**Product:** a floor-mounted six-axis industrial robot arm, driven from our existing control cabinet.

**Who needs it and why**
- Small machine shops that load lathes, mills and test stations by hand. They need an arm that reaches into a machine from a narrow plinth.
- Volume: 400 a year.

**Performance**
- Payload 7 kg, gripper included. Its centre of mass lies up to 80 mm ahead of the tool face and 50 mm off its axis.
- Reach 882 mm from the base axis to the wrist centre.
- Speed at least 250°/s on the three main axes and 400°/s on the wrist axes.
- Travel at least: base 300°, shoulder 200°, elbow 210°, forearm roll 320°, wrist bend 210°, tool 600°.
- Repeatability ±0.05 mm.
- Two-shift duty. The arm must hold its load when power fails.

**Size and mass**
- At most 55 kg, liftable by hoist.
- Shoulder at most 300 mm wide, forearm at most 150 mm, to pass machine doors.
- Foot within a 240 mm square plinth top.

**Environment**
- Indoors, with coolant spray and chips: IP65.
- No exposed cables or hoses between base and forearm.

**Must fit**
- Plinth: four M10 bolts on a 180 mm square.
- Tool: ISO 9409-1-31.5-4-M5.
- Cabinet: 230 V, 2 kW, with six servo drives and the stop circuit. Its two cables end in size 16B, 40-pole latched hoods.
- Three air lines for 4 mm tube, 0.6 MPa, from base to forearm.
- Eight 24 V, 0.5 A tool lines to an M12 socket on the forearm.

**Service**
- Axis positions must survive a cabinet switch-off.
- Every axis can be re-zeroed in the field.

The designer's answer:

**1. What the load asks of each axis**

The payload weighs 69 N. The worst case is the arm stretched out level.
- Shoulder (J2): the load stands 440 + 425 + 106 + 80 = 1,051 mm out, so 69 N × 1.051 m = 73 N m. The arm's own weight adds an estimated 93 N m, about 166 in all.
- Elbow (J3): 69 × 0.611 = 42 N m, and with the links about 67.
- Wrist bend (J5) and forearm roll (J4): lever √(186² + 50²) = 193 mm, so 13 N m plus the wrist's own weight.
- Tool (J6): 69 × 0.05 = 3.5 N m.

The link weights are estimates, to be confirmed by weighing.

**2. Link lengths**

Reach is 15 + 440 + √(425² + 40²) = 882 mm. The two links are nearly equal. A 350 mm upper arm with a 515 mm forearm would reach about as far, but the payload's moment at J3 would rise from 42 to 48 N m, and the slim end would be longer and softer.

**3. Forks, with each large motor inside its joint**

J2, J3 and J5 are forks. One cheek carries the drive. The other has a hollow journal on a ball bearing, and the harness crosses there.

The shoulder width decides where the J2 motor goes. Bolted outside the cheek it would end 66 + 47 + 9 + 130 = 252 mm from the middle, and 150 is allowed. Turned inward, gear, adapter and motor end 120 mm from the middle on the idle side, under a cover that makes the shoulder 263 mm wide. J3 is laid out the same way.

The journals are sized by what passes through them. J2's bore is 116 mm: the motor is 99 across its corners, and 18 mm is left over its flat for the harness. J3 has a 96 mm bore round a 60 mm motor, which also leaves 18.

**4. Hollow J1 and J4, with belts**

In-line motors would fit here too, but the harness would then have to wind round the outside of joints that turn 340° and 370°. I put the motors beside the axes and run the harness through the gears, in guide tubes of 26 and 16.6 mm bore that keep it off the fast shafts.

J5 has a belt for another reason. A motor in line with its gear would end at least 29 + 22 + 82 = 133 mm from the middle, against 75 allowed. Lying across the forearm, 120 mm behind the pivot, it fits a 134 mm width.

**5. Gears, motors and brakes**

All axes use strain wave gears with built-in crossed roller bearings: next to no backlash, and one unit carries both torque and tilt.

| Axis | Motor | Total ratio | Rated / peak N m | Needed |
|---|---|---|---|---|
| J1 | 750 W | 100 | 167 / 304 | acceleration |
| J2 | 750 W | 100 | 190 / 333 | 166 |
| J3 | 400 W | 80 | 80 / 137 | 67 |
| J4 | 100 W | 76.5 | 18 / 34 | about 15 |
| J5 | 100 W | 80 | 19 / 29 | about 15 |
| J6 | 100 W | 50 | 6.9 / 18 | 3.5 |

J2 as an example: 750 W at 3,000 rpm is 2.39 N m; × 100 × 0.8 = 191 N m. Its brake holds 3.2 × 100 = 320 N m, and J3's holds 120, so the arm stays up without power.

Gear torque passes by friction under bolt rings. The weakest at J2 is the drive hub's twelve M5 on 117 mm: 12 × 5.5 kN × 0.15 × 0.0585 m = 579 N m, against a peak of 333.

**6. Links as cored castings**

The six main castings are hollow, with motors and harness inside. A356 sand castings with cores suit this shape and 400 a year. Milling the upper arm from solid would start from a block of about 612 × 186 × 210 mm, or 65 kg. Pressure die casting can't draw a core out of these closed rooms.

Walls are mostly 4 to 6 mm. Milling is kept to seats, bores, grooves, gasket faces and threads. The two bores of a fork may be out of line by 0.04 to 0.08 mm, which C3 bearings with sliding inner rings are there to take up. Whether the press fit leaves them enough play has to be worked out before release.

**7. Keeping coolant out**

Each joint has a lip seal. J1's runs on a hardened steel ring, since a cast aluminium skirt would wear. Cast covers seat metal on metal and squeeze 2 mm foam to 1.3 mm in a rebate, so the screws can't crush it. The model has EPDM foam, which swells in oily coolant; it must change to an oil-resistant foam such as NBR. Flat plates squeeze 1 mm rubber to 0.8. Cover threads end blind.

**8. Harness**

At J2 and J3 the harness lies in the idle cheek as a loose coil that winds and unwinds. At J5 it is a loop that bends with little twist. Clips, brackets and steel stays hold it on both sides of each joint that it crosses. It parts at plugs behind the elbow cap and the idle forearm cover.

A lithium cell on a board in the base keeps the encoders' turn counts. Every main casting and the rear cover has its own earth screw.

**9. Stops and zeroing**

J1 has a lug and a buffered post; J2 and J3 have urethane buffers. J4 turns more than a full circle, which a fixed pin can't stop. A loose 8 mm roller runs between a ±26° groove in the elbow and a ±161° groove in the forearm, and stops it at ±187°. J5 and J6 rely on the controller's limits.

Gauge keys or pins set all six zeros.

**How the pieces are made**
- Links, rear cover, joint covers, elbow cap: A356, sand cast, milled, painted.
- Journals: C45, turned, J2's ears milled, nickel plated. Drive hubs: 7075-T6, turned.
- Motor adapters, pulleys, wrist cap, J4 guide tube: 6061-T6, turned; the pulleys' teeth are milled. J1 guide tube: acetal, turned.
- Nose ring, tool flange: stainless 303, turned. J1 wear ring: stainless 420, turned, hardened, ground.
- Motor plates, shelf, bottom, hatch and service plates: laser cut from mild steel, but J4's motor plate and the service plate from 6061-T6. Gaskets: cut from sheet. Battery board: FR4, etched and soldered. Cable brackets: stainless 304, laser cut and bent.
- Bought: gears, servos, belts, bearings, seals, connectors, air fittings, buffers, clips.

**Order of assembly**
1. Bolt the J1 gear into the base. Add motor and belt from below and the battery shelf from behind.
2. Bolt on the shoulder with its wear ring, fit the guide tube, draw up the harness and shut the hatch.
3. Load the J2 gear into the upper arm and lower the arm into the fork. Fit drive hub, stays, motor and journal.
4. Join forearm and elbow housing with the J4 drive, and mount them in the upper fork the same way.
5. Fit the wrist body, the J5 drive, the J6 drive, tool flange and nose ring.
6. Close the plug pairs, fit the covers, leak test, zero and calibrate.

For service, the motors of J1 to J5 are reached under a cover, cap or plate, J1's with the robot lifted off its plinth; J6's comes out forward, once nose ring and tool flange are off. The J1 belt encircles the harness, so changing it means disconnecting the harness in the base.

**Check against the brief**

| Target | Verdict |
|---|---|
| 7 kg payload | Met on rated torque; J2 is tightest at about 166 of 190 N m, on estimated link weights |
| Reach 882 mm | Met |
| Speed 250 / 400°/s | Met by rating: slowest 288 and 450; loaded cycles to be tested |
| Travel | Met: 340, 230, 242, 370, 245, 720°; the first three can spare 40, 30 and 32° for longer stops |
| ±0.05 mm | To be tested; no encoder sits on an output |
| Two-shift duty | To be tested; the motors shed heat through closed castings. The gears' life at their average load is still to be calculated |
| Holds load without power | Met by brake torque: J2 320 against 166 N m, J3 120 against 67, J4 to J6 27, 28 and 17.5 against about 15, 15 and 3.5 |
| 55 kg, hoist | Mass met: 46 kg estimated. Hoist: M8 eyebolt thread on the forearm; the lifting pose is to be tested |
| Widths 300 / 150 mm | Met: 263 and 134 |
| Foot | Met: 214 mm square, 11 mm holes on 180 |
| Tool flange, plugs, air, tool lines | Met: four M5 on 31.5 mm, two 40-pole 16B sockets, three 4 mm fittings at each end, eight M12 poles of 2 A; 0.6 MPa on the hose barbs to be tested |
| No exposed lines | Met: all run inside the links from base to forearm |
| IP65 | To be tested |
| 230 V, 2 kW | Voltage met. The motors add up to 2.2 kW, so the average draw over a loaded cycle is to be worked out before release, then tested |
| Turn counts, re-zeroing | Met: an AA lithium cell of about 2.4 Ah lasts 12,000 hours at 0.2 mA; all six axes have gauge seats |

**Weak spots**
- The harness coils bend on about 25 mm at their tightest, and J1 and J4 twist the harness hard. It is a wearing part and needs a life test.
- The stops are meant for peak torque and a slow overrun. That isn't shown yet: J1's post gets 304 / 0.124 = 2.5 kN, and I still have to calculate the stress in post, lug and buffers. A blow at full speed will damage them. An arm that breaks through could strike someone, so this one I don't accept: stops that catch the arm at full speed with 7 kg on are a need that the design misses. Stretched out, the payload alone brings 7 × 1.066² × 6.2² / 2 = 153 J to J1's stop, and by the same sum 98 J to J2's and 50 J to J3's. Half the spare travel, 20, 15 and 16°, is there to brake on at each end. That takes about 440, 370 and 180 N m on average, against peak torques of 304, 333 and 137, and the arm's own mass and the drive's push come on top. Longer urethane alone won't do: at J2's front buffer 15° is 27 mm, so a block 12 + 27 = 39 mm high would have to be squeezed to 12. Before release, I have to work out the kind and stroke of the buffers for J1 to J3, within the travel that these axes have to spare, and the post, lug and seats that bear their force. J4's roller meets bare metal, and the payload brings it 7 × 0.193² × 8.2² / 2 = 9 J; roller and groove ends need the same sums, with 50° of travel to spare for a buffer. The new stops must then catch the arm at full speed with 7 kg on in a test. The model below doesn't have this change yet: it still shows the short buffers and the weaker mounts.
- The 100 W motors, the flat J5 gear and the thin seals are built to order, so their sizes need the suppliers' confirmation.

design.py (build123d, millimetres) builds the pieces and their assembly, and ends with product, the parts list, where each made piece names the folder of its shop programs. Its other words: bodies: what moves as one, the first standing still; joins: how the copies of a body hold; joints: a tree, each at 0 in the pose drawn; stops: copies that meet at the end of a range; couples: gears, screws, belts and cables; followers: pushed along until they touch; order: each copy with the way it comes from, and how far; show: about six seconds of the product at work; stands: false if it is held, hung or bolted down; mounted: what a wall, door or bench holds; pushed: stays until it is moved on; carries: the load of its use; yearly: how many are made in a year; spec: the ratings, loads, sizes and flows of such a product; drives: what moves each axis; tools: tool points with their payload; harnesses: wires and cables with their ends, holds and runs, cut to length; tolerances: datums, sizes and fits that matter, by piece. Part 1 of 4:

FILE: design.py
"""Six-axis compact industrial arm: 7 kg payload, 882 mm to the wrist centre.

Base and shoulder are drawn on the J1 axis with z up. The other links have X along the link and Z along their pivot,
+Z on the driven side of each fork and -Z on the idle side, where the harness crosses.
"""
import math
from collections import namedtuple
from functools import cache

from build123d import *


# ---------------------------------------------------------------- Axes
J2_AHEAD, J2_HEIGHT, UPPER_ARM, J4_OFFSET, FOREARM, TOOL_FACE = 15, 405, 440, 40, 425, 106
LEAN = 32  # the upper arm leans back by this; the forearm stands square to it
TRAVEL = {"J1": (-170, 170), "J2": (-125 - LEAN, 105 - LEAN), "J3": (-64, 178), "J4": (-185, 185), "J5": (-120, 125), "J6": (-360, 360)}
RUNNING_GAP, FORK_RELIEF = 1, 1.5  # between links; more where the faces of a large fork stay as cast
LEAD_IN, SLIP, PLATING = 0.5, 0.03, 0.02  # chamfer on fits; taken off a spigot; more where it is coated
DRAFT = 0.02  # slope of cast walls from the parting
GASKET, GASKET_GAP = 1, 0.8  # soft rubber under the flat plates: as cut, as fitted
FOAM, FOAM_W, REBATE = 2, 5.5, 1.3  # a cast cover seats metal on metal, and squeezes closed-cell foam by 35% in a rebate round its mouth
SEAT_FLAT = 0.07  # plus or minus, on both faces of every gasket
PITCH = {3: 0.5, 4: 0.7, 5: 0.8, 6: 1, 8: 1.25, 12: 1.75, 14: 1.5, 16: 1.5, 20: 1.5}  # from M14 on, the fine threads of plugs and the tool socket
CLEARANCE = {3: 3.4, 4: 4.5, 5: 5.5, 6: 6.6}
CAP_HEAD = {3: (5.5, 2.5), 4: (7, 3), 5: (8.5, 4), 6: (10, 5), 12: (18, 10)}  # ISO 4762: head, key
BOSS_D, BOSS_DEPTH, COVER_THREAD = 11, 14, 9.2  # the threads of the M4 cover screws end blind, so that none passes a gasket by
SPOT_FACE = 1.5  # milled off a cast boss
ZERO_PIN, ZERO_DEPTH, ZERO_SLOT = 4, 8, (5, 3)  # an axis stands at zero when a gauge pin or key enters both its links
ZERO_AT = {"J1": (100, 111), "J2": 82, "J3": 65, "J4": (49, 63), "J5": (-23, 23), "J6": (58, 0)}
BUFFER_D, BUFFER_H, BUFFER_STUD, BUFFER_BOSS = (20, 25), 12, (6, 8), (14, 17)  # front and rear buffer of J2 and J3

# ---------------------------------------------------------------- Base
FOOT, FOOT_T, FOOT_R, FOOT_BOLTS, FOOT_PAD, FOOT_RELIEF = 214, 18, 13, 180, 40, 1.5
BASE_TOP, BASE_ROOM_R, BASE_FLOOR, DECK_T = 226, 96, 16, 14
COLUMN = [(106.5, FOOT_T / 2), (102, 130), (FOOT / 2, BASE_TOP)]  # radius, height
# Rows of a sculpted body: place along it, lower and upper edge, half width, fullness (2 is an ellipse), crown
REAR_ROWS = [(30, 12, 219, 88, 3.4), (80, 15, 216, 86, 3.4), (120, 20, 211, 84, 3.6), (155, 29, 203, 80, 3.9),
             (180, 38, 195, 76, 4.4), (191, 45, 189, 72, 4.8), (196, 54, 181, 65, 5)]
REAR_SEAM, REAR_MIDDLE, REAR_FLANGE, REAR_WINDOW, REAR_END_T = 141, 118, 12, (160, 128, 45, -4), 8
REAR_MOUTH = (164, 143, 50, -2)  # of the rear cover, inside the rim that takes its gasket
REAR_SCREWS, REAR_BLEND = [(58, 68), (58, -68), (-39, 75), (-39, -75)], 5
POST_X, POST_SEAT, POST_BOSS, POST_SCREW = 124, 222, 29, 12
POST_SLEEVE, POST_BUFFER = (12.5, 16, 20), (16, 25, 20)  # bore, outside, height
SOCKET_Y, SOCKET_BODY, SOCKET_FLANGE, SOCKET_SCREWS, SOCKET_CUTOUT = 34, (93, 43, 29), (113, 4), (103, 32), (82, 35)  # size 16B housing
HOOD_H, LATCH_X, LATCH_Z, LATCH_PINS = 68, 21, 27, 8
BOTTOM_PLATE, BOTTOM_CIRCLE, BOTTOM_OPENING, BOTTOM_RECESS, PLATE_T = 202, 191, 180, 7, 2

# ---------------------------------------------------------------- Shoulder
SHOULDER_FOOT = BASE_TOP + RUNNING_GAP
TURRET_ROWS = [(SHOULDER_FOOT, 0, 105, 105), (252, 4, 101, 100), (280, 7, 100, 96), (310, 10, 103, 94), (345, 10, 99, 90), (380, 5, 80, 77), (410, -3, 56, 56)]  # z, centre, half axes
CHEEK_ROWS = [(0, 7, -29, 120, 94, 110), (67, 7, -26, 116, 91, 112), (101, 8, -19, 107, 85, 120), (115, 7, -12, 99, 78, 125)]  # y, centre from J2, half axes, slant
CHEEK_BLEND, SHOULDER_WALL, SHOULDER_FLOOR, SHOULDER_RIM = 24, 6, 238, 7
SLOT_FLOOR, SLOT_FLOOR_T, SLOT_R = 281, 8, 12
SKIRT_D, SKIRT_BORE, SKIRT_H = 162, 152, 11
WEAR_RING, BOND_GAP = (170, 10.5), 0.05  # the hard track of the J1 seal
LUG, LUG_PLAN = [(-96, 229), (-129, 229), (-129, 236), (-103, 256), (-92, 270)], [(-130, 4.5), (-80, 21)]
DOME_POLES = [(0, 1), (7, 11.5), (22, 16.5), (46, 16.5)]  # of the cover's crown: drawn in by, height
SHOULDER_SCREW_ANGLES = (14, 72, 124, 186, 243, 292)
HATCH_OPENING, HATCH_D, HATCH_W, HATCH_CIRCLE, HATCH_SEAT, HATCH_T = 100, 130, 114, 116, 283, 3
SLOT_RAMPS, RAMP_BUFFER = [(-66, -19), (78, 15)], 13  # where the fork's floor falls away and how steeply; the buffer's place down the slope
BUFFER_SUNK, BUFFER_POCKET = (5, 0), 23  # the front buffer is sunk until it is level with the hatch

# ---------------------------------------------------------------- Upper arm
ARM_ROWS = [(0, -93, 93, 66, 60, 1.5), (18, -92, 91, 66, 44, 1.5), (45, -84, 87, 66, 20, 1.5), (80, -70, 83, 66, 9, 1),
            (120, -56, 81, 66, (5.5, 6)), (165, -44, 80, 68, (4, 4.8)), (215, -38, 79, 74, (3.8, 4.4)), (270, -39, 79, 86, (3.9, 4.3)),
            (325, -50, 79, 100, (4.2, 4.5)), (375, -66, 80, 110, 4.9), (418, -77, 80, 113, 5.4), (UPPER_ARM, -79, 79, 113, 5.6)]
ARM_WALL, FORK_FLAT = 5, 345
SCOOP_ROWS = [(-95, 105), (-58, 142), (-42, 185), (-30, 245), (-14, 290), (10, 312), (45, 316), (95, 303)]  # across the arm, root of the fork
FLUTE_ROWS, FLUTE_DEPTH = [(84, -9, 23), (96, 2, 19), (124, 11, 19), (165, 16, 21), (215, 18, 23), (270, 19, 23), (322, 17, 21)], 1.2  # along the arm, both edges
FACET = [(312, 59, 94), (363, 39.5, 105.8), (376, 60, 107)]  # corners of a shallow flat that runs out on each flank, behind the elbow cover's tip
ELBOW_SEAT, ELBOW_DECK, ELBOW_COVER_SLANT = 93, 6, 170.5
ELBOW_STOPS = [(327, -13, -72), (329, 58, 0)]  # seats of the J3 buffers in the fork's root, and the way they look
ELBOW_COVER_EGG, ELBOW_WINDOW_EGG = (78, 46, 63, 170), (61, 32, 65, 150)  # head radius, tip radius, their distance, flank radius
ELBOW_SCREW_PAIRS = [(-53.5, 37.5), (16.5, 63.5), (80, 37)]
COVER_WALL, COVER_GRIP, SEAM = 3.5, {4: 4, 3: 5}, 0.8  # the grip goes by the size of the screws

# ---------------------------------------------------------------- Elbow housing
NECK, NECK_WALL, NECK_BORE, ELBOW_WALL = 104.5, 8, 44, 4
ELBOW_ROWS = [(-88, -2, 26, 16, 2.2), (-85, -17, 42, 36, 2.6), (-76, -36, 59, 56, (3.8, 3.4)), (-55, -58, 75, 66, (6, 3.8)), (-27, -72, 86, 67, (8, 3.8)),
              (0, -77, 93, 67, (9, 3.6)), (25, -74, 97, 67, (9, 3.2)), (48, -63, 99, 66, (7, 2.7)), (68, -45, 100, 63, (4.4, 2.3)),
              (86, -27, 100, 60, (2.5, 2.1)), (NECK, -19, 99, 59, 2)]
CAP_SLANT, CAP_SEAT, CAP_WINDOW, CAP_SCREWS = 150, 66, (84, 84, 24), (60, 104)
BELT_PORT, BELT_PORT_AT = 20, (84, 57, 45)  # for a finger or the tension gauge: thread; place along J4, radius, angle
ROLLER, ROLLER_CIRCLE, ROLLER_PLAY, ROLLER_TRAVEL = 8, 102, 0.4, {"elbow": 26, "forearm": 161}  # the J4 stop runs in a groove of each link

# ---------------------------------------------------------------- Forearm and wrist
FOREARM_ROWS = [(NECK + RUNNING_GAP, -59, 59, 59, 2), (120, -60, 60, 61, 2.3), (145, -62, 62, 64, 2.9), (185, -63, 63, 66, 3.8), (240, -63, 63, 67, 4.6),
                (300, -62, 62, 67, 5), (355, -60, 60, 67, 5), (395, -56, 56, 67, 5), (FOREARM, -50, 50, 67, 5), (445, -42, 42, 66, 4.8),
                (459, -33, 33, 64, 4.4), (468, -23, 23, 59, 3.8), (473, -14, 14, 50, 3.2), (475.5, -5, 5, 32, 2.6)]
FOREARM_WALL, FOREARM_SEAT, FOREARM_SEAM, FOREARM_BULKHEAD = 4, 52, 270, 9
FOREARM_WINDOW = (282, 45, 34.5)  # rear edge, half height there, radius round J5
FOREARM_SCREWS = [(38.5, 0), *((x, y * s) for x, y in ((4, 39), (-81, 49.5), (-148.5, 50.5)) for s in (1, -1))]
WRIST_FORK_ROOT, WRIST_FORK_HALF, WRIST_BOSS_R, FORK_WEB = [(337, 44), (321, 68)], 43.5, 41, 3
AIR_X, AIR_INLETS, TOOL_SOCKET_X, TOOL_SOCKET_THREAD = (185, 196, 207), (-22, 0, 22), 255, 16
SERVICE_X, SERVICE_SEAT, SERVICE_PLATE, SERVICE_T, SERVICE_WINDOW = 221, 57.5, (116, 60, 10), 5, (96, 40, 10)
SERVICE_SCREWS = [(x, y * s) for x, y in ((-51, 23), (0, 25), (51, 23)) for s in (1, -1)]
EYEBOLT, EYEBOLT_AT = 8, (131, 58.5)  # takes a DIN 580 eyebolt to lift the robot
WRIST_R, NOSE_D, NOSE_FROM, NOSE_TO, NOSE_END_T = 43, 80, 65, 100, 8
WRIST_BACK, WRIST_OPENING, WRIST_CAP, WRIST_CAP_CIRCLE, WRIST_CAP_GRIP = -32, 42, (56, 15), 49, 3.4
NOSE_O_RING, NOSE_GROOVE = 71, (71.7, 2.2)
NOSE_SCREWS_AT, NOSE_SCREW_ANGLES, NOSE_SEAT = 71.5, (55, 125), (3.1, 0.75)  # the nose ring's set screws end in drilled seats
FLANGE_D, FLANGE_T, FLANGE_CIRCLE, FLANGE_RECESS = 40, 14, 31.5, (20, 6)  # ISO 9409-1-31.5-4-M5
FLANGE_DOWEL, FLANGE_DOWEL_ANGLE, DOWEL_PLAY = (3, 10), 180, 0.05  # clocks the flange on the J6 gear

# ---------------------------------------------------------------- Drives
# The 750 W and 400 W servos have the sizes of compact stock brake servos: 80 and 60 frame over stator and brake, 130 and 120 long, shafts 19 x 35 and 14 x 30.
Gear = namedtuple("Gear", "size ratio length nose_at nose_d flange_at flange_t flange_d back_d bolts bolt_circle bolt out_d out_t taps tap_circle tap bore grams")
GEAR = {"J1": Gear(32, 80, 47, 4, 122, 19, 12, 142, 118, 12, 132, 5, 104, 17, 12, 88, 6, 32, 3900),
        "J2": Gear(32, 100, 47, 3, 122, 9, 12, 148, 122, 12, 135, 5, 104, 17, 12, 88, 6, 30, 3200),
        "J3": Gear(25, 80, 38, 3, 94, 9, 10, 116, 94, 12, 105, 4, 82, 16, 12, 70, 5, 24, 1500),
        "J4": Gear(17, 50, 35, 12, 66, 17, 6, 80, 64, 12, 73, 3, 60, 20, 12, 52, 3, 25.1, 800),
        "J5": Gear(17, 80, 22, 3, 54, 16, 4, 68, 52, 8, 60, 3, 46, 11, 8, 26, 4, 10, 420),
        "J6": Gear(14, 50, 24, 2, 56, 8, 6, 74, 56, 8, 66, 3, 46, 9.5, 8, 32, 3, 16, 480)}
Motor = namedtuple("Motor", "watts brake_nm amps frame corner_d pilot_d circle screw flange_t stack body cans shaft_d shaft end_tap plug grams")  # cans: diameter and end of each round step
SERVO_750 = Motor(750, 3.2, 4.4, 80, 99, 70, 90, 5, 8, 64, 100, ((54, 130),), 19, 35, 6, "Mini-Fit 2x3", 2900)
SERVO_400 = Motor(400, 1.5, 2.6, 60, 80, 50, 70, 5, 8, 58, 90, ((44, 120),), 14, 30, 5, "Mini-Fit 2x3", 1500)
SERVO_100 = Motor(100, 0.35, 1.1, 40, 54, 30, 46, 3, 5, 39, 42, ((38, 64), (34, 82)), 8, 17, 3, "Micro-Fit 2x3", 540)
MOTOR = {"J1": SERVO_750, "J2": SERVO_750, "J3": SERVO_400, "J4": SERVO_100, "J5": SERVO_100, "J6": SERVO_100}
ENCODER_PLUG = "JST PA 7"  # all motor plugs latch; those for power are rated 600 V
SOCKET_POCKET = {"Mini-Fit 2x3": (10.1, 14.3, 9.5), "Micro-Fit 2x3": (7.4, 10.4, 6.5), ENCODER_PLUG: (5.8, 16.5, 5)}
KEY = {8: (3, 1.2), 14: (5, 2), 19: (6, 2.5), 25: (3, 1.2), 45: (5, 2)}  # shaft: width of its DIN 6885 key, and how far that stands out
Adapter = namedtuple("Adapter", "t circle first_hole screw o_ring")
ADAPTER = {"J2": Adapter(9, 111, 20, 4, 98), "J3": Adapter(9, 87, 28, 3, 77), "J6": Adapter(6, 49, 20, 3, 39)}
Fork = namedtuple("Fork", "half wall bearing inner outer width seal_t press grams")
FORK = {"J2": Fork(66, 10, "6824", 120, 150, 16, 5, 0.06, 560),
        "J3": Fork(60, 10, "6820", 100, 125, 13, 5, 0.06, 310),
        "J5": Fork(38, 6, "6806", 30, 42, 7, 4, 0.03, 26)}  # an H7 bore less the press is an N7 to P7 seat
Flange = namedtuple("Flange", "pilot d circle screws first_hole screw")
HUB = {"J2": Flange(106, 127, 117, 12, 15, 5), "J3": Flange(95, 117, 106, 12, 15, 4)}
JOURNAL = {"J2": Flange(125, 127, 134, 5, 18, 4), "J3": Flange(105, 118, 112, 8, 0, 3), "J5": Flange(35, 52, 43, 4, 45, 3)}  # those of J2 and J3 pass the motor's frame and the harness
EAR_D, EAR_CIRCLE, EAR_BLEND = 16, 126, 6  # the J2 journal has its screws in ears, which go in between the bosses of the cover
IN_LINE = {"J2": 0.08, "J3": 0.07, "J5": 0.04}  # position of a fork's bores, which the play of the C3 bearing and of its sliding seat takes up
GEAR_RECESS = {"J2": 166, "J3": 117}
HUB_FLANGE, JOURNAL_FLANGE, JOURNAL_WALL, WAVE_WASHER = 7, 4, 2, 1
INPUT_SHAFT = {"J1": (45, 36), "J4": (25, 19), "J5": (8, 0)}  # outside, bore
Bearing = namedtuple("Bearing", "inner outer width")
INPUT_BEARING, INPUT_BEARING_AT = Bearing(8, 16, 5), {"input": -22, "pilot": -11}  # two 688-2RS astride the J5 wave generator take the belt's pull
Pulley = namedtuple("Pulley", "pitch teeth width bore hub_d hub screw screw_length")
PULLEY_40, PULLEY_32 = Pulley(5, 40, 14.5, 45, 60, 7, 4, 6), Pulley(5, 32, 14.5, 19, 36, 7, 4, 6)
PULLEY_36, PULLEY_24 = Pulley(3, 36, 7.4, 25, 36, 6, 3, 4), Pulley(3, 24, 7.4, 8, 0, 0, None, None)
SET_SCREW_ANGLES = (0, 90)  # on the key and beside it; a pulley without a hub is bonded over its key instead
ToothForm = namedtuple("ToothForm", "pitch_line depth root_r tip_r flank")  # pitch line over the tips; each flank opens by this angle
HTD = {5: ToothForm(0.57, 2.16, 1.56, 0.48, 7), 3: ToothForm(0.38, 1.28, 0.91, 0.3, 7)}  # pulley grooves for HTD 5M and 3M belts, ISO 13050 type H
PULLEY_FLANGE, PLATE_SCREW = 1.6, {"J1": 6, "J4": 4, "J5": 3}
Belt = namedtuple("Belt", "length width wheel pinion teeth_at plate_at plate_t")
BELT = {"J1": Belt(300, 12, PULLEY_40, PULLEY_32, 11, 35, 6), "J4": Belt(153, 6, PULLEY_36, PULLEY_24, 6, 18, 5), "J5": Belt(312, 6, PULLEY_24, PULLEY_24, -15, -3, 3)}
J4_MOTOR_SLANT, J5_OUTPUT, PILOT = 30, 29, 2
CABLE_SIDE = {"J2": 270, "J3": 270}  # where the harness passes the motor
Tube = namedtuple("Tube", "d bore length flange_d screws")
TUBE, TUBE_FLANGE = {"J1": Tube(31.8, 26, 79, 56, 22), "J4": Tube(18.2, 16.6, 57, 56, 22.5)}, 3
Bracket = namedtuple("Bracket", "name t radius reach tongue slots width holes rail lip", defaults=(20, 12, (), None))  # rail: tie slots of a long foot
Lip = namedtuple("Lip", "sense length slant")  # at the tongue's tip, bent away from the foot (1) or back over it (-1)
SHORT_BRACKET, LONG_BRACKET = Bracket("short", 1.5, 1.5, 9, 20, (12,)), Bracket("long", 3, 4, 13, 66, (57,))
FOREARM_BRACKET = Bracket("forearm", 3, 3, 11, 116, (107,))
# Stays turn with the link. One leads the harness through the journal, clear of its bore and of the motor; the next holds the moving end of the coil
PASSAGE_STAY, WRIST_STAY = Bracket("passage", 3, 3, 11, 82, (50, 76), 16, 9), Bracket("wrist", 1.5, 1.5, 7, 29, (10,), 13, 6.6, lip=Lip(1, 12, 11))
COIL_STAY = {"J2": Bracket("j2_coil", 3, 3, 18, 102, (), 16, 9, (-75, -190), Lip(-1, 3, 0)), "J3": Bracket("j3_coil", 3, 3, 18, 92, (), 16, 9, lip=Lip(-1, 3, 0))}
STAY_OFF, STAY_SIDE = 9, {"passage": 7.3, "coil": 10}  # from the motor's flat to the middle of a stay, and from the middle of that flat to its tongue
WRIST_STAY_AT, STAY_ANGLE, STAY_WEB, KEY_HOLE = (-2.5, 3), -45, (3.5, -25.3, -21), 8  # the J5 stay stands on half a web behind the bearing: its edge and faces, and holes for the spot facer and the key of the output screws
Clip = namedtuple("Clip", "bore width reach screw")
CLIP = {"J2": Clip(15, 12, 13.5, 4), "J3": Clip(14, 12, 13, 4), "J5": Clip(4.8, 8, 8, 3)}
BRACKET_HEEL, TONGUE_TIP, TIE_SLOT = 5, 8, 3.2
SEAL = {"J1": (WEAR_RING[0], 190, 8), "J4": (60, 85, 8), "J6": (FLANGE_D, 52, 5), **{j: (JOURNAL[j].pilot, f.outer, f.seal_t) for j, f in FORK.items()}}
J1_PLATE = (136, 108, 10, 34)  # with its motor on, it goes in through the bottom of the base
SHELF, SHELF_T, SHELF_WINDOW = (120, 108, 5, 102), 3, (30, 50, 6)
BOARD, BOARD_HOLES, BOARD_X, BOARD_POST = (48, 70, 1.6), (40, 62), 137, 15
CELL_AT, CELL_PEGS = (-5, 26), [(6, -2.75), (-6, -49.25)]  # AA holder: its plus pin, and its pegs from there
BASE_EARTH, COVER_EARTH, SHOULDER_EARTH_ANGLES, LOCK_WASHER = (0, 65), (-50, 0), (195, 345), 0.5
ARM_EARTH, ELBOW_EARTH, FOREARM_EARTH, WRIST_EARTH = (-72, 8), [(-22, 29), (-22, -29)], [(-93, 31), (-93, -31)], (15.5, 0)
CLIP_SCREW, CLIP_ANGLE = {"J2": (25, -73), "J3": (-79, -17), "J5": (-53, -3)}, {"J2": 44, "J3": -18, "J5": 24}


def sin(angle):
    return math.sin(math.radians(angle))


def cos(angle):
    return math.cos(math.radians(angle))


def turn(points, angle):
    return [(x * cos(angle) - y * sin(angle), x * sin(angle) + y * cos(angle)) for x, y in points]


def polar(circle, angles):
    return [(circle / 2 * cos(a), circle / 2 * sin(a)) for a in angles]


def ring(circle, count, start=0):
    return polar(circle, [start + 360 * k / count for k in range(count)])


def grid(dx, dy, x=0, y=0):
    return [(x + a * dx / 2, y + b * dy / 2) for a, b in ((1, 1), (-1, 1), (-1, -1), (1, -1))]


def cheek(pivot, z):
    """The plane across a pivot at z, looking away from the middle of the link."""
    return Plane(pivot.origin + pivot.z_dir * z, pivot.x_dir, pivot.z_dir * math.copysign(1, z))


def flipped(plane):
    return Plane(plane.origin, plane.x_dir, -plane.z_dir)


def handed(points, side):
    return [(x, y * side) for x, y in points]


def pitch_r(pulley):
    return pulley.pitch * pulley.teeth / 2 / math.pi


def tip_r(pulley):
    return round(pitch_r(pulley) - HTD[pulley.pitch].pitch_line, 2)


def centres(belt):
    straight = belt.length - math.pi * (pitch_r(belt.wheel) + pitch_r(belt.pinion))
    return round((straight + math.sqrt(straight ** 2 - 8 * (pitch_r(belt.wheel) - pitch_r(belt.pinion)) ** 2)) / 4, 1)


def cup_r(gear):
    return round(gear.size * 1.27, 1)  # the size is the flexspline's diameter in tenths of an inch


def keyway(shaft):
    """Width of the keyway in a hub, and how far it reaches from the axis."""
    return KEY[shaft][0], shaft / 2 + KEY[shaft][1] + 0.2


def bracket_screws(kind):
    return [(0, kind.holes / 2), (0, -kind.holes / 2)]


def gear_seat(gear):
    return gear.flange_at + gear.flange_t


# ---------------------------------------------------------------- Datum planes and hole patterns, each in its link
J2_PIVOT = Plane((-J2_AHEAD, 0, J2_HEIGHT), (1, 0, 0), (0, 1, 0))
J3_PIVOT, J5_PIVOT = Plane((UPPER_ARM, 0, 0), (1, 0, 0)), Plane((FOREARM, 0, 0), (1, 0, 0))
OUTPUT = {"J1": Plane.XY.offset(SHOULDER_FOOT + PILOT),  # output face of each gear
          **{j: Plane((0, 0, FORK[j].half), (cos(a), sin(a), 0)) for j, a in CABLE_SIDE.items()},
          "J4": Plane((NECK - PILOT, J4_OFFSET, 0), (0, cos(J4_MOTOR_SLANT), -sin(J4_MOTOR_SLANT)), (-1, 0, 0)),
          "J5": Plane((FOREARM, 0, J5_OUTPUT), (-1, 0, 0), (0, 0, -1)),
          "J6": Plane.YZ.offset(TOOL_FACE - FLANGE_T)}
UNDERSIDE = flipped(Plane.XY)
REAR_FACE = Plane((REAR_SEAM, 0, REAR_MIDDLE), (0, 0, 1), (1, 0, 0))
REAR_DEPTH, REAR_GRIP = REAR_ROWS[-1][0] - REAR_SEAM, 14
CAP_FACE = Plane((CAP_SEAT * cos(CAP_SLANT), CAP_SEAT * sin(CAP_SLANT), 0), (sin(CAP_SLANT), -cos(CAP_SLANT), 0), (cos(CAP_SLANT), sin(CAP_SLANT), 0))
CAP_MIDDLE = 10
FOREARM_END = Plane((FOREARM_ROWS[0][0], 0, 0), OUTPUT["J4"].x_dir, (-1, 0, 0))
SERVICE_FACE = Plane((SERVICE_X, SERVICE_SEAT, 0), (1, 0, 0), (0, 1, 0))
WRIST_END = flipped(Plane.YZ.offset(WRIST_BACK))
SHOULDER_SEAT, *DOME_CENTRE, DOME_A, DOME_B, DOME_SLANT = CHEEK_ROWS[-1]
SHOULDER_SCREWS = [(round(DOME_CENTRE[0] + x, 1), round(DOME_CENTRE[1] + y, 1))
                   for x, y in turn([((DOME_A - 8) * cos(a), (DOME_B - 6) * sin(a)) for a in SHOULDER_SCREW_ANGLES], DOME_SLANT - 180)]
ELBOW_SCREWS = turn(ELBOW_SCREW_PAIRS + handed(ELBOW_SCREW_PAIRS[::-1], -1), ELBOW_COVER_SLANT)
BOTTOM_SCREWS, HATCH_SCREWS = ring(BOTTOM_CIRCLE, 8, 22.5), ring(HATCH_CIRCLE, 6)
SOCKET_HOLES = [p for s in (1, -1) for p in grid(*SOCKET_SCREWS, y=s * SOCKET_Y)]
BOLTS = {j: ring(g.bolt_circle, g.bolts, 180 / g.bolts) for j, g in GEAR.items()}
TAPS = {j: ring(g.tap_circle, g.taps, 180 / g.taps * (j == "J6")) for j, g in GEAR.items()}  # those of J6 stand evenly between the holes for the tool
ADAPTER_HOLES = {j: ring(a.circle, 4, a.first_hole) for j, a in ADAPTER.items()}
PLATE_SCREWS = {"J1": grid(44, 92), "J4": polar(67, (47, 80, -56)), "J5": grid(22, 62, centres(BELT["J5"]))}
TUBE_SCREWS = {j: grid(SHORT_BRACKET.holes, 2 * t.screws) for j, t in TUBE.items()}
SHELF_SCREWS = grid(18, 96, 59)
BASE_BRACKETS, ELBOW_BRACKET_X = {"Inlet": (BOARD_X, -30.5), "Base": (0, -30.5)}, -36
FLIP = Rot(180, 0, 0)
ADAPTER_BRACKETS = {"Elbow": ("J3", Pos(ELBOW_BRACKET_X, 0) * Rot(0, 0, 180) * FLIP, SHORT_BRACKET),
                    **{f"{j} {name}": (j, Rot(0, 0, flat) * Pos(MOTOR[j].frame / 2 + STAY_OFF, side * (STAY_SIDE[name] - kind.reach)) * Rot(0, 0, 90 * side) * FLIP, kind)
                       for j in CABLE_SIDE for name, kind, flat, side in (("passage", PASSAGE_STAY, 0, 1), ("coil", COIL_STAY[j], 90, -1))}}
DOWEL_AT = polar(FLANGE_CIRCLE, [FLANGE_DOWEL_ANGLE])


# ---------------------------------------------------------------- Machined features
Bore = namedtuple("Bore", "name face steps")  # steps from the face inward: diameter, depth, whether it is a fit; the last runs out
Holes = namedtuple("Holes", "name face points d depth kind thread", defaults=("drill", None))  # kind: drill, flat, ream, tap, or seat (a 118 degree cone)
Groove = namedtuple("Groove", "name face points width depth")  # straight between two points, or an arc through three


def tapped(name, face, points, size, depth):
    return Holes(name, face, points, round(size - PITCH[size], 2), depth + 3 * PITCH[size], "tap", (size, depth))


def tapped_through(name, face, points, size, wall):
    return tapped(name, face, points, size, wall + 2 * PITCH[size])


def through(name, face, points, size, wall):
    return Holes(name, face, points, CLEARANCE[size], wall + 0.5)


def sunk(name, points, size, grip, recess_d, height):
    """Screw holes of a cover, with recesses for the heads."""
    return [Holes(name + " recesses", Plane.XY.offset(height), points, recess_d, height - grip, "flat"), through(name + " holes", Plane.XY.offset(grip), points, size, grip)]


def spot_faced(name, face, points, size, depth):
    """A thread in a cast boss that is milled flat."""
    return [Holes(name + " spot face", face.offset(SPOT_FACE), points, BOSS_D + 1, SPOT_FACE, "flat"), tapped(name, face, points, size, depth)]


def zero_hole(joint, face, point, depth=ZERO_DEPTH):
    return Holes(f"{joint} zero hole", face, [point], ZERO_PIN, depth, "ream")


def zero_slot(joint, face, angle):
    return Groove(f"{joint} zero slot", face, turn([(r, 0) for r in ZERO_AT[joint]], angle), *ZERO_SLOT)


def j4_grooves(link, face):
    """The stop roller's track, and opposite its middle the zero slot."""
    track = polar(ROLLER_CIRCLE, [180 + side * ROLLER_TRAVEL[link] for side in (-1, 0, 1)])
    return [Groove("track of the stop roller", face, track, ROLLER + ROLLER_PLAY, (ROLLER + ROLLER_PLAY - RUNNING_GAP) / 2), zero_slot("J4", face, 0)]


def broken(corners):
    """A turned outline (r, z); a third number chamfers that corner."""
    points = []
    for before, (r, z, *size), after in zip(corners[-1:] + corners, corners, corners[1:] + corners[:1]):
        for other in (before, after) if size else ():
            share = size[0] / math.dist((r, z), other[:2])
            points.append((r + (other[0] - r) * share, z + (other[1] - z) * share))
        if not size:
            points.append((r, z))
    return points


def turned(corners, at=Plane.XY, mode=Mode.ADD):
    with BuildSketch(Plane(at.origin, at.x_dir, -at.y_dir)) as half:
        Polygon(*broken(corners), align=None)
    revolve(half.sketch.faces(), Axis(at.origin, at.z_dir), mode=mode)


def sleeve(bore, d, z0, z1, at=Plane.XY, mode=Mode.ADD):
    turned([(bore / 2, z0), (d / 2, z0), (d / 2, z1), (bore / 2, z1)], at, mode)


def prism(sketch, z0, z1, at=Plane.XY, mode=Mode.ADD):
    extrude(at.offset(z0) * sketch, z1 - z0, dir=at.z_dir, mode=mode)


def tapered(outline, z0, z1, slope, at=Plane.XY, mode=Mode.ADD):
    """A prism with draft; outline gives its section, grown by so much."""
    loft([at.offset(z) * outline(slope * z).face() for z in (z0, z1)], ruled=True, mode=mode)


def oblong(w, h, r, x=0, y=0):
    with BuildSketch() as outline:
        with Locations((x, y)):
            RectangleRounded(w, h, r) if r else Rectangle(w, h)
    return outline.sketch


def discs(d, points=((0, 0),)):
    with BuildSketch() as outline:
        with Locations(*points):
            Circle(d / 2)
    return outline.sketch


def bore_outline(steps):
    corners, top = [(0, 1)], -1
    for d, depth, fit in steps:
        corners += [(d / 2 + LEAD_IN - min(top, 0), -top), (d / 2, -max(top, 0) - LEAD_IN)] if fit else [(d / 2, -top)]
        corners.append((d / 2, -depth))
        top = depth
    return corners + [(0, -top)]


@cache
def hole_form(d, depth, kind, thread):
    point = d / 2 * math.tan(math.radians({"flat": 0, "seat": 31}.get(kind, 20)))
    mouth = [(thread[0] / 2, 0), (thread[0] / 2, -thread[1]), (d / 2, -thread[1])] if thread else [(d / 2, 0)]
    with BuildPart() as form:
        turned([(0, 0), *mouth, (d / 2, -depth), (0, -depth - point)])
    return form.part


def groove_outline(groove):
    with BuildSketch() as outline:
        if len(groove.points) == 3:
            SlotArc(Edge.make_three_point_arc(*groove.points), groove.width)
        else:
            SlotCenterPoint((Vector(groove.points[0]) + groove.points[1]) / 2, groove.points[1], groove.width)
    return outline.sketch


def machine(features):
    for feature in features:
        if isinstance(feature, Bore):
            turned(bore_outline(feature.steps), feature.face, Mode.SUBTRACT)
        elif isinstance(feature, Groove):
            prism(groove_outline(feature), -feature.depth, 0, feature.face, Mode.SUBTRACT)
    add([place * hole_form(*f[3:]) for f in features if isinstance(f, Holes) for place in places(f.face.location, f.points)], mode=Mode.SUBTRACT)


def places(frame, points, z=0):
    return [frame * Pos(x, y, z) for x, y in points]


# ---------------------------------------------------------------- Sculpted bodies
def girth(x, y0, y1, half, fullness, crown=0):
    """The section of a link at x: a superellipse from y0 to y1, half wide to each side of the parting plane."""
    steps, powers = 12, fullness if isinstance(fullness, tuple) else (fullness, fullness)
    swell, lead = 3 / (2 + cos(180 / steps)), math.pi / steps / 3
    circle = [(1, 0), (1, lead), *((swell * round(cos(180 * k / steps), 12), swell * sin(180 * k / steps)) for k in range(1, steps)), (-1, lead), (-1, 0)]
    poles = []
    for c, s in circle:
        power = 2 / powers[c > 0] if c else sum(1 / n for n in powers)
        rise = s ** power
        poles.append(((y0 + y1) / 2 + math.copysign(abs(c) ** power, c) * ((y1 - y0) / 2 - crown * rise ** 2 - DRAFT * half * rise), half * rise))
    knots = [0, 0, 0, *range(steps + 1), steps, steps, steps]
    return Face(Wire([Edge.make_bspline([(x, y, z * side) for y, z in poles[::side]], knots, 3) for side in (1, -1)]))


def sculpt(rows, wall=0, round_ends=False):
    """A loft through the rows, or the room inside it; round ends are the end sections turned about the pivots."""
    def slant(k, i):
        a, b = rows[max(k - 1, 0)], rows[min(k + 1, len(rows) - 1)]
        return wall if round_ends and k in (0, len(rows) - 1) else wall * min(math.hypot(1, (b[i] - a[i]) / (b[0] - a[0])), 2)

    rows = [(r[0], r[1] + slant(k, 1), r[2] - slant(k, 2), r[3] - slant(k, 3), *r[4:]) for k, r in enumerate(rows)]
    with BuildPart() as body:
        loft([girth(*row) for row in rows])
        for row, way in ((rows[0], 1), (rows[-1], -1)) if round_ends else ():
            revolve(girth(*row).split(Plane.ZX), Axis((row[0], 0, 0), (0, 0, way)), 180)
    return body.part


def egg(head, tip, distance, flank, grow=0):
    """An egg of four tangent arcs round the elbow pivot."""
    x = ((flank - head) ** 2 - (flank - tip) ** 2 + distance ** 2) / (2 * distance)
    centre = Vector(x, -math.sqrt((flank - head) ** 2 - x ** 2))
    a, b = (centre + (Vector(end, 0) - centre).normalized() * (flank + grow) for end in (0, distance))
    with BuildSketch() as outline:
        with BuildLine():
            ThreePointArc((a.X, -a.Y), (-head - grow, 0), a)
            RadiusArc(a, b, flank + grow)
            ThreePointArc(b, (distance + tip + grow, 0), (b.X, -b.Y))
            RadiusArc((b.X, -b.Y), (a.X, -a.Y), flank + grow)
        make_face()
    return outline.sketch.rotate(Axis.Z, ELBOW_COVER_SLANT)


def flange_screws(flange, circle=None):
    return ring(circle or flange.circle, flange.screws, flange.first_hole)


def ears(flange):
    return flange_screws(flange, EAR_CIRCLE) if flange.circle > flange.d else []


def cheek_features(joint, pivot, recess):
    """Both cheeks of the J2 or J3 fork: the drive hub goes into one and the journal into the other, from outside."""
    f, features = FORK[joint], []
    for side, part, flange in ((1, "drive hub", HUB[joint]), (-1, "journal", JOURNAL[joint])):
        face = cheek(pivot, side * (f.half + RUNNING_GAP + f.wall))
        features += [Bore(f"{joint} {part} seat", face.offset(recess), [(flange.d + 2, recess, False), (flange.pilot, recess + f.wall + 0.5, True)]),
                     tapped_through(f"{joint} {part} screws", face, flange_screws(flange), flange.screw, f.wall)]
        if ears(flange):
            features.append(Holes(f"{joint} {part} ear seats", face.offset(recess), ears(flange), EAR_D + 2, recess, "flat"))
    return features


def cheek_rings(joint, pivot, boss):
    """Leaves the metal round the bores of both cheeks standing in a link's room."""
    for side, flange in ((1, HUB[joint]), (-1, JOURNAL[joint])):
        sleeve(0, flange.circle + 17, 0, side * boss, pivot, Mode.SUBTRACT)


def bearing_depth(joint):
    return FORK[joint].seal_t + 1 + FORK[joint].width


def gear_ring(joint):
    """Thickness of the ring that a J2 or J3 gear is bolted to."""
    return 4 * GEAR[joint].bolt - 6


def hub_features(joint):
    """The end of a link that turns in the J2 or J3 fork: gear seat on one side, bearing seat on the other."""
    g, f = GEAR[joint], FORK[joint]
    return [Bore(f"{joint} gear seat", OUTPUT[joint], [(GEAR_RECESS[joint], gear_seat(g), False), (g.back_d, gear_seat(g) + gear_ring(joint) + 0.5, True)]),
            tapped_through(f"{joint} gear screws", OUTPUT[joint].offset(-gear_seat(g)), BOLTS[joint], g.bolt, gear_ring(joint)),
            Bore(f"{joint} bearing seat", cheek(Plane.XY, -f.half), [(f.outer - f.press, bearing_depth(joint), True), (f.outer - 6, bearing_depth(joint) + 4.5, False)])]


def rebate_round(length, width, r, x):
    """The outline of the rebate round a cover's oblong mouth."""
    return oblong(length + 2 * FOAM_W, width + 2 * FOAM_W, r + FOAM_W, x)


def bosses(face, points, d=BOSS_D, depth=BOSS_DEPTH):
    """Leaves the metal round blind threads standing in a link's room."""
    prism(discs(d, points), -depth, 0, face, Mode.SUBTRACT)


def hub_rings(joint, gear_d, bearing_d):
    """Leaves the metal for those two seats standing in a link's room."""
    f = FORK[joint]
    sleeve(0, gear_d, f.half - gear_seat(GEAR[joint]) - gear_ring(joint), 2 * f.half, mode=Mode.SUBTRACT)
    sleeve(0, bearing_d, -2 * f.half, -f.half + bearing_depth(joint) + 4, mode=Mode.SUBTRACT)


# ---------------------------------------------------------------- Base and rear cover
DECK = OUTPUT["J1"].origin.Z - gear_seat(GEAR["J1"])
BASE_FEATURES = [
    Bore("J1 seal and gear seat", Plane.XY.offset(BASE_TOP), [(SEAL["J1"][1], SEAL["J1"][2] + 1, True), (180, BASE_TOP - DECK, False), (GEAR["J1"].back_d, BASE_TOP - DECK + DECK_T + 0.5, True)]),
    tapped_through("J1 gear screws", Plane.XY.offset(DECK), BOLTS["J1"], GEAR["J1"].bolt, DECK_T),
    tapped("stop post", Plane.XY.offset(POST_SEAT), [(POST_X, 0)], POST_SCREW, 18),
    Bore("bottom plate recess", UNDERSIDE, [(BOTTOM_PLATE + 2, BOTTOM_RECESS, False), (BOTTOM_OPENING, BASE_FLOOR + 0.5, False)]),
    tapped("bottom plate screws", UNDERSIDE.offset(-BOTTOM_RECESS), BOTTOM_SCREWS, 4, COVER_THREAD),
    Holes("floor bolt holes", UNDERSIDE, grid(FOOT_BOLTS, FOOT_BOLTS), 11, FOOT_T + 1),
    Holes("floor dowel holes", UNDERSIDE, [(96, 75), (-96, -75)], 6, 10, "ream"),
    tapped("rear cover screws", REAR_FACE, REAR_SCREWS, 5, 13),
    tapped("earth screw", REAR_FACE, [BASE_EARTH], 4, 7),
    zero_slot("J1", Plane.XY.offset(BASE_TOP), 90)]


@cache
def rear_skin():
    return sculpt(REAR_ROWS).rotate(Axis.X, 90)


def post_seat():
    return discs(POST_BOSS + 3, [(POST_X, 0)])


def base_shape(stock=0):
    with BuildPart() as base:
        with BuildSketch(Plane.XZ.rotated((0, 0, 180))):
            with BuildLine():
                waist = ThreePointArc(*COLUMN)
                Polyline(waist @ 1, (0, BASE_TOP), (0, COLUMN[0][1]), waist @ 0)
            make_face()
        revolve(axis=Axis.Z)
        add(rear_skin().split(REAR_FACE.offset(stock), Keep.BOTTOM))
        fillet(base.edges(Select.NEW), REAR_BLEND)
        prism(oblong(FOOT, FOOT, FOOT_R), FOOT_RELIEF, FOOT_T)
        for x, y in grid(FOOT - FOOT_PAD, FOOT - FOOT_PAD):
            prism(oblong(FOOT_PAD, FOOT_PAD, FOOT_R, x, y), -stock, FOOT_RELIEF)
        with BuildSketch(Plane.XY.offset(POST_SEAT + 1.5)):
            SlotCenterPoint((POST_X - 7, 0), (POST_X, 0), POST_BOSS)
        extrude(amount=-23)
        if stock:
            sleeve(0, 2 * COLUMN[2][0], BASE_TOP, BASE_TOP + stock)
    return base.part


def base_room():
    with BuildPart() as room:
        add(sculpt(REAR_ROWS[:5], 6).rotate(Axis.X, 90).split(REAR_FACE.offset(-REAR_FLANGE), Keep.BOTTOM))
        sleeve(0, 2 * BASE_ROOM_R, BASE_FLOOR, DECK)
        sleeve(0, 2 * BASE_ROOM_R + 8, DECK - DECK_T, BASE_TOP, mode=Mode.SUBTRACT)
        prism(oblong(50, 22, 10, POST_X - 14), POST_SEAT - 27.5, BASE_TOP, mode=Mode.SUBTRACT)
        bosses(UNDERSIDE.offset(-BOTTOM_RECESS), BOTTOM_SCREWS)
        prism(discs(22, REAR_SCREWS), -REAR_FLANGE - 8, 0, REAR_FACE, Mode.SUBTRACT)
        prism(oblong(*REAR_WINDOW) - discs(BOSS_D, [BASE_EARTH]), -REAR_FLANGE - 1, 4, REAR_FACE)
    return room.part


def make_base():
    with BuildPart() as base:
        add(base_shape())
        add(base_room(), mode=Mode.SUBTRACT)
        prism(post_seat(), POST_SEAT, POST_SEAT + 2, mode=Mode.SUBTRACT)
        machine(BASE_FEATURES)
    return base.part


EARTH_PAD = flipped(Plane.XY.offset(REAR_DEPTH - BOSS_DEPTH))
REAR_COVER_FEATURES = [*sunk("cover screw", REAR_SCREWS, 5, REAR_GRIP, 13, REAR_DEPTH),
                       tapped_through("socket screws", Plane.XY.offset(REAR_DEPTH), SOCKET_HOLES, 4, REAR_END_T),
                       tapped_through("air inlets", Plane.XY.offset(REAR_DEPTH), [(x, 0) for x in AIR_INLETS], 6, REAR_END_T),
                       *spot_faced("earth screw", EARTH_PAD, [COVER_EARTH], 4, 7)]


def rear_cover_shape(stock=0):
    with BuildPart() as cover:
        add((REAR_FACE.location.inverse() * rear_skin()).split(Plane.XY.offset(-stock)))
        if stock:
            end = cover.faces().sort_by(Axis.Z)[-1]
            loft([end, Pos(0, 0, stock) * scale(end, 0.99, about=end.center(), mode=Mode.PRIVATE).face()], ruled=True)
    return cover.part


def rear_cover_rebate():
    return rebate_round(*REAR_MOUTH)


def rear_cover_room():
    with BuildPart() as room:
        add(REAR_FACE.location.inverse() * sculpt(REAR_ROWS[:6], 4.5).rotate(Axis.X, 90))
        prism(oblong(*REAR_MOUTH) - discs(21, REAR_SCREWS), -3, REAR_DEPTH - REAR_END_T, mode=Mode.INTERSECT)
        bosses(EARTH_PAD.offset(SPOT_FACE), [COVER_EARTH])
        for side in (1, -1):
            prism(oblong(*SOCKET_CUTOUT, 4, y=side * SOCKET_Y), REAR_DEPTH - REAR_END_T - 1, REAR_DEPTH + 3)
    return room.part


@cache
def make_rear_cover():
    with BuildPart() as cover:
        add(rear_cover_shape())
        add(rear_cover_room(), mode=Mode.SUBTRACT)
        prism(rear_cover_rebate(), -1, REBATE, mode=Mode.SUBTRACT)
        machine(REAR_COVER_FEATURES)
    return cover.part


# ---------------------------------------------------------------- Shoulder and its covers
TURRET_FACE = flipped(Plane.XY.offset(SHOULDER_FOOT - SKIRT_H))
TURRET_BORE, TURRET_SPOT, SHOULDER_EARTH = 62, 102, polar(GEAR["J1"].tap_circle, SHOULDER_EARTH_ANGLES)
HATCH_FACE, J2_CLIP_PAD, J2_ZERO_PAD = Plane.XY.offset(HATCH_SEAT), cheek(J2_PIVOT, -79.5), cheek(J2_PIVOT, -79)
RAMPS = [Plane((x, 0, SLOT_FLOOR), (0, 1, 0), (sin(slope), 0, cos(slope))) for x, slope in SLOT_RAMPS]
SHOULDER_STOPS = [tapped("buffer", ramp.offset(-depth), [(0, -math.copysign(RAMP_BUFFER, ramp.origin.X))], BUFFER_STUD[0], BUFFER_STUD[1] + 2) for ramp, depth in zip(RAMPS, BUFFER_SUNK)]
SHOULDER_COVER_TAPS = [tapped("cover screws", cheek(J2_PIVOT, s * SHOULDER_SEAT), handed(SHOULDER_SCREWS, -s), 4, COVER_THREAD) for s in (1, -1)]
SHOULDER_FEATURES = [
    Bore("J1 output seat", TURRET_FACE, [(SKIRT_BORE, SKIRT_H, False), (GEAR["J1"].out_d, SKIRT_H + PILOT, True), (TURRET_BORE, SHOULDER_FLOOR + 3 - TURRET_FACE.origin.Z, False)]),
    through("J1 output screws", flipped(OUTPUT["J1"]), TAPS["J1"], 6, SHOULDER_FLOOR + 2 - OUTPUT["J1"].origin.Z),
    tapped_through("earth screw", flipped(OUTPUT["J1"]), handed(SHOULDER_EARTH, -1), 4, SHOULDER_FLOOR + 2 - OUTPUT["J1"].origin.Z),
    *cheek_features("J2", J2_PIVOT, 2),
    *SHOULDER_COVER_TAPS,
    *spot_faced("cable clip", J2_CLIP_PAD, [CLIP_SCREW["J2"]], 4, 12.5),
    tapped("hatch screws", HATCH_FACE, HATCH_SCREWS, 4, COVER_THREAD),
    *SHOULDER_STOPS,
    zero_slot("J1", TURRET_FACE.offset(-SKIRT_H), -90),
    zero_hole("J2", J2_ZERO_PAD, (0, -ZERO_AT["J2"]), 12)]


def oval(x, y, a, b, slant):
    with BuildSketch() as outline:
        with Locations((x, y)):
            Ellipse(a, b, rotation=slant)
    return outline.sketch


def dome_oval(inset):
    return oval(*DOME_CENTRE, DOME_A - inset, DOME_B - inset, DOME_SLANT)


def shoulder_window():
    with BuildSketch() as window:
        add(dome_oval(SHOULDER_RIM))
        with Locations(*SHOULDER_SCREWS):
            Circle(6.5, mode=Mode.SUBTRACT)
        Circle(HUB["J2"].d / 2 + 1.5)
    return window.sketch

def shoulder_body(wall=0):
    """The turret and the barrel that forms both cheeks."""
    rows = [(-y, *rest) for y, *rest in CHEEK_ROWS[:0:-1]] + CHEEK_ROWS
    with BuildPart() as body:
        loft([flipped(J2_PIVOT).offset(y) * oval(x, z, a - wall, b - wall, slant).face() for y, x, z, a, b, slant in rows])
        loft([Pos(0, 0, z) * oval(x, 0, a - wall, b - wall, 0).face() for z, x, a, b in TURRET_ROWS])
    return body.part


def hatch_outline():
    with BuildSketch() as hatch:
        Circle(HATCH_D / 2)
        Rectangle(2 * HATCH_D, HATCH_W, mode=Mode.INTERSECT)
    return hatch.sketch


def shoulder_slot(wall=0, floor=0, stock=0):
    """The gap of the fork; the hatch's land stands up from its floor, which falls away at both ends."""
    gap = oblong(2 * (FORK["J2"].half + RUNNING_GAP + (wall or FORK_RELIEF)), 260, SLOT_R + 2 * wall, y=130 - floor)
    with BuildPart() as slot:
        for face in (Plane((0, 0, SLOT_FLOOR), (0, 1, 0)), *RAMPS):
            prism(gap, -130, 130, Plane(face.origin, face.x_dir, -face.y_dir))
        if not wall:
            prism(hatch_outline(), SLOT_FLOOR - 1, HATCH_SEAT + stock, mode=Mode.SUBTRACT)
        prism(discs(BUFFER_POCKET + floor, SHOULDER_STOPS[0].points), -wall, BUFFER_H, SHOULDER_STOPS[0].face)
    return slot.part


def shoulder_shape(stock=0):
    with BuildPart() as shoulder:
        add(shoulder_body())
        fillet([e for e in shoulder.edges() if e.bounding_box().size.Y > 150 and e.bounding_box().size.X > 150 and e.center().Z > SHOULDER_FLOOR], CHEEK_BLEND)
        with BuildPart() as lug:
            with BuildSketch(Plane.XZ):
                Polygon(*LUG, (-80, LUG[-1][1]), align=None)
            extrude(amount=LUG_PLAN[1][1], both=True)
            with BuildSketch():
                Polygon(*handed(LUG_PLAN, -1), *LUG_PLAN[::-1], align=None)
            extrude(amount=SLOT_FLOOR, mode=Mode.INTERSECT)
            fillet(lug.edges().filter_by_position(Axis.X, -140, -97), 2.5)
        turned([(0, 0), (SKIRT_D / 2 + stock, 0, LEAD_IN), (SKIRT_D / 2 + stock, -SKIRT_H - 5), (0, -SKIRT_H - 5)], TURRET_FACE.offset(stock))
        if stock:
            sleeve(0, 2 * TURRET_ROWS[0][2] - 0.4, SHOULDER_FOOT - stock, SHOULDER_FOOT)
            for z in (SHOULDER_SEAT, -SHOULDER_SEAT - stock):
                prism(dome_oval(0.2), z, z + stock, flipped(J2_PIVOT))
    return shoulder.part


def shoulder_room():
    f = FORK["J2"]
    boss = f.half + RUNNING_GAP + f.wall + 2
    with BuildPart() as room:
        add(shoulder_body(SHOULDER_WALL))
        prism(oblong(300, 2 * (SHOULDER_SEAT - SHOULDER_RIM), 0), SHOULDER_FLOOR + 2, 600, mode=Mode.INTERSECT)
        for holes in SHOULDER_COVER_TAPS:
            bosses(holes.face, holes.points)
        for holes in SHOULDER_STOPS:
            bosses(holes.face, holes.points, *BUFFER_BOSS)
        bosses(HATCH_FACE, HATCH_SCREWS)
        bosses(J2_CLIP_PAD.offset(SPOT_FACE), [CLIP_SCREW["J2"]])
        bosses(J2_ZERO_PAD, [(0, -ZERO_AT["J2"])])
        prism(shoulder_window(), boss + 8, SHOULDER_SEAT + 4, flipped(J2_PIVOT))
        prism(shoulder_window(), -SHOULDER_SEAT - 4, -boss - 8, flipped(J2_PIVOT))
        add(shoulder_slot(SHOULDER_WALL + 0.5, SLOT_FLOOR_T), mode=Mode.SUBTRACT)
        cheek_rings("J2", J2_PIVOT, boss)
        sleeve(0, HATCH_OPENING, SLOT_FLOOR - SLOT_FLOOR_T - 1, HATCH_SEAT + 4)
    return room.part


def make_shoulder():
    with BuildPart() as shoulder:
        add(shoulder_shape())
        add([shoulder_slot(), shoulder_room()], mode=Mode.SUBTRACT)
        sleeve(0, TURRET_SPOT, SHOULDER_FLOOR, SHOULDER_FLOOR + 4, mode=Mode.SUBTRACT)  # seat of the screw heads
        machine(SHOULDER_FEATURES)
    return shoulder.part


SHOULDER_COVER_FEATURES = sunk("cover screw", SHOULDER_SCREWS, 4, COVER_GRIP[4], 8.5, 13)


def shoulder_cover_shape(stock=0):
    with BuildPart() as dome:
        with BuildPart(mode=Mode.PRIVATE) as round_dome:
            with BuildSketch(Plane.XZ):
                with BuildLine():
                    crown = Bezier(*((DOME_B - inset, z) for inset, z in DOME_POLES))
                    Polyline(crown @ 1, (0, DOME_POLES[-1][1]), (0, -5), (DOME_B, -5), crown @ 0)
                make_face()
            revolve(axis=Axis.Z)
        add(Pos(*DOME_CENTRE) * Rot(0, 0, DOME_SLANT) * round_dome.part.transform_geometry(Matrix([[DOME_A / DOME_B, 0, 0, 0], [0, 1, 0, 0], [0, 0, 1, 0]])))
        split(bisect_by=Plane.XY.offset(-stock))
    return dome.part


def shoulder_cover_rebate():
    return dome_oval(SHOULDER_RIM - FOAM_W)


def shoulder_cover_room():
    with BuildPart() as room:
        add(Pos(0, 0, -COVER_WALL - 0.5) * shoulder_cover_shape())
        prism(shoulder_window() - discs(12.5, SHOULDER_SCREWS), -3, 30, mode=Mode.INTERSECT)
    return room.part


@cache
def make_left_shoulder_cover():
    with BuildPart() as cover:
        add(shoulder_cover_shape())
        add(shoulder_cover_room(), mode=Mode.SUBTRACT)
        prism(shoulder_cover_rebate(), -1, REBATE, mode=Mode.SUBTRACT)
        machine(SHOULDER_COVER_FEATURES)
    return cover.part


def make_right_shoulder_cover():
    with BuildPart() as cover:
        mirror(make_left_shoulder_cover(), Plane.XZ)
    return cover.part


# ---------------------------------------------------------------- Upper arm and elbow covers
J3_CLIP_PAD, J3_ZERO_PAD = cheek(J3_PIVOT, -69), cheek(J3_PIVOT, 73)
ARM_STOPS = [tapped("buffer", Plane((x, y, 0), (0, 0, 1), (cos(angle), sin(angle), 0)), [(0, 0)], BUFFER_STUD[0], BUFFER_STUD[1] + 2) for x, y, angle in ELBOW_STOPS]
UPPER_ARM_FEATURES = [*hub_features("J2"), *cheek_features("J3", J3_PIVOT, 2),
                      *(tapped("cover screws", cheek(J3_PIVOT, s * ELBOW_SEAT), handed(ELBOW_SCREWS, s), 4, COVER_THREAD) for s in (1, -1)),
                      *spot_faced("cable clip and earth screw", J3_CLIP_PAD, [CLIP_SCREW["J3"], ARM_EARTH], 4, 9), *ARM_STOPS,
                      zero_hole("J2", cheek(Plane.XY, -FORK["J2"].half), (-ZERO_AT["J2"], 0)), zero_hole("J3", J3_ZERO_PAD, (-ZERO_AT["J3"], 0), 12)]


@cache
def arm_skin(wall=0):
    return sculpt(ARM_ROWS, wall, round_ends=True)


def elbow_slot(wall=0):
    """The gap of the elbow fork, which runs out in a scoop down the front of the arm."""
    half, sections = FORK["J3"].half + RUNNING_GAP + (wall or FORK_RELIEF), []
    for y, root in SCOOP_ROWS:
        depth = FORK_FLAT - root + wall
        with BuildSketch(Plane.XZ.offset(-y - wall)) as gap:
            with BuildLine():
                side = [(FORK_FLAT, half), (FORK_FLAT - 0.6 * depth, half), (FORK_FLAT - 1.11 * depth, 0.55 * half)]
                Bezier(*side, *handed(side[::-1], -1))
                Polyline((FORK_FLAT, -half), (UPPER_ARM + 100, -half), (UPPER_ARM + 100, half), (FORK_FLAT, half))
            make_face()
        sections.append(gap.sketch.face())
    with BuildPart() as slot:
        loft(sections)
        for stop, d in () if wall else zip(ARM_STOPS, BUFFER_D):
            turned([(0, 0), (d / 2 + 0.5, 0), (d / 2 + 4, -34), (0, -34)], stop.face, Mode.SUBTRACT)
            sleeve(0, d + 2, 0, BUFFER_H, stop.face)
    return slot.part


def flute(side):
    """The shallow groove that runs up each flank of the arm."""
    with BuildPart() as groove:
        with BuildSketch(Plane.XY.offset(side * 55)):
            with BuildLine():
                front, back = Spline([(x, y) for x, y, _ in FLUTE_ROWS]), Spline([(x, y) for x, _, y in FLUTE_ROWS])
                Line(front @ 0, back @ 0)
                Line(front @ 1, back @ 1)
            make_face()
        extrude(amount=50, dir=(0, 0, side))
        add(Pos(0, 0, -side * FLUTE_DEPTH) * arm_skin(), mode=Mode.SUBTRACT)
    return groove.part


def upper_arm_shape(stock=0):
    with BuildPart() as arm:
        add(arm_skin())
        for side in (1, -1):
            add(flute(side), mode=Mode.SUBTRACT)
            extrude(Face(Wire.make_polygon([(x, y, side * z) for x, y, z in FACET])), 10, dir=(0, 0, side), mode=Mode.SUBTRACT)
            tapered(lambda grow: egg(*ELBOW_COVER_EGG, SEAM + grow), side * stock, side * 30, side * DRAFT, J3_PIVOT.offset(side * ELBOW_SEAT), Mode.SUBTRACT)
    return arm.part


def upper_arm_room():
    f = FORK["J3"]
    boss = f.half + RUNNING_GAP + f.wall + 2
    with BuildPart() as room:
        add(arm_skin(ARM_WALL))
        add(elbow_slot(ARM_WALL + 0.5), mode=Mode.SUBTRACT)
        for stop in ARM_STOPS:
            bosses(stop.face, stop.points, *BUFFER_BOSS)
        bosses(cheek(Plane.XY, -FORK["J2"].half), [(-ZERO_AT["J2"], 0)], 24, 12)
        bosses(J3_ZERO_PAD, [(-ZERO_AT["J3"], 0)])
        bosses(J3_CLIP_PAD.offset(SPOT_FACE), [CLIP_SCREW["J3"], ARM_EARTH])
        hub_rings("J2", 178, 162)
        cheek_rings("J3", J3_PIVOT, boss)
        for side in (1, -1):
            prism(egg(*ELBOW_COVER_EGG, ARM_WALL), side * (ELBOW_SEAT - ELBOW_DECK), side * 120, J3_PIVOT, Mode.SUBTRACT)
            bosses(cheek(J3_PIVOT, side * ELBOW_SEAT), handed(ELBOW_SCREWS, side))
            prism(egg(*ELBOW_WINDOW_EGG), side * (boss + 2), side * (ELBOW_SEAT + 4), J3_PIVOT)
    return room.part


def make_upper_arm():
    with BuildPart() as arm:
        add(upper_arm_shape())
        add(elbow_slot(), mode=Mode.SUBTRACT)
        add(upper_arm_room(), mode=Mode.SUBTRACT)
        machine(UPPER_ARM_FEATURES)
    return arm.part


ELBOW_COVER_FEATURES = sunk("cover screw", ELBOW_SCREWS, 4, COVER_GRIP[4], 8.5, 16)


def elbow_cover_shape(stock=0):
    with BuildPart() as cover:
        add(Pos(-UPPER_ARM, 0, -ELBOW_SEAT) * arm_skin())
        tapered(lambda grow: egg(*ELBOW_COVER_EGG, grow), -stock, 30, -DRAFT, mode=Mode.INTERSECT)
    return cover.part


def elbow_cover_rebate():
    return egg(*ELBOW_WINDOW_EGG, FOAM_W)


def elbow_cover_room():
    with BuildPart() as room:
        add(Pos(-UPPER_ARM, 0, -ELBOW_SEAT - COVER_WALL) * arm_skin())
        prism(egg(*ELBOW_WINDOW_EGG) - discs(14, ELBOW_SCREWS), -3, 30, mode=Mode.INTERSECT)
    return room.part


@cache
def make_right_elbow_cover():
    with BuildPart() as cover:
        add(elbow_cover_shape())
        add(elbow_cover_room(), mode=Mode.SUBTRACT)
        prism(elbow_cover_rebate(), -1, REBATE, mode=Mode.SUBTRACT)
        machine(ELBOW_COVER_FEATURES)
    return cover.part


def make_left_elbow_cover():
    with BuildPart() as cover:
        mirror(make_right_elbow_cover(), Plane.XZ)
    return cover.part


# ---------------------------------------------------------------- Elbow housing and its cap
NECK_FACE, NECK_INSIDE, NECK_SPOT = flipped(OUTPUT["J4"]).offset(PILOT), OUTPUT["J4"].offset(NECK_WALL - PILOT), 76
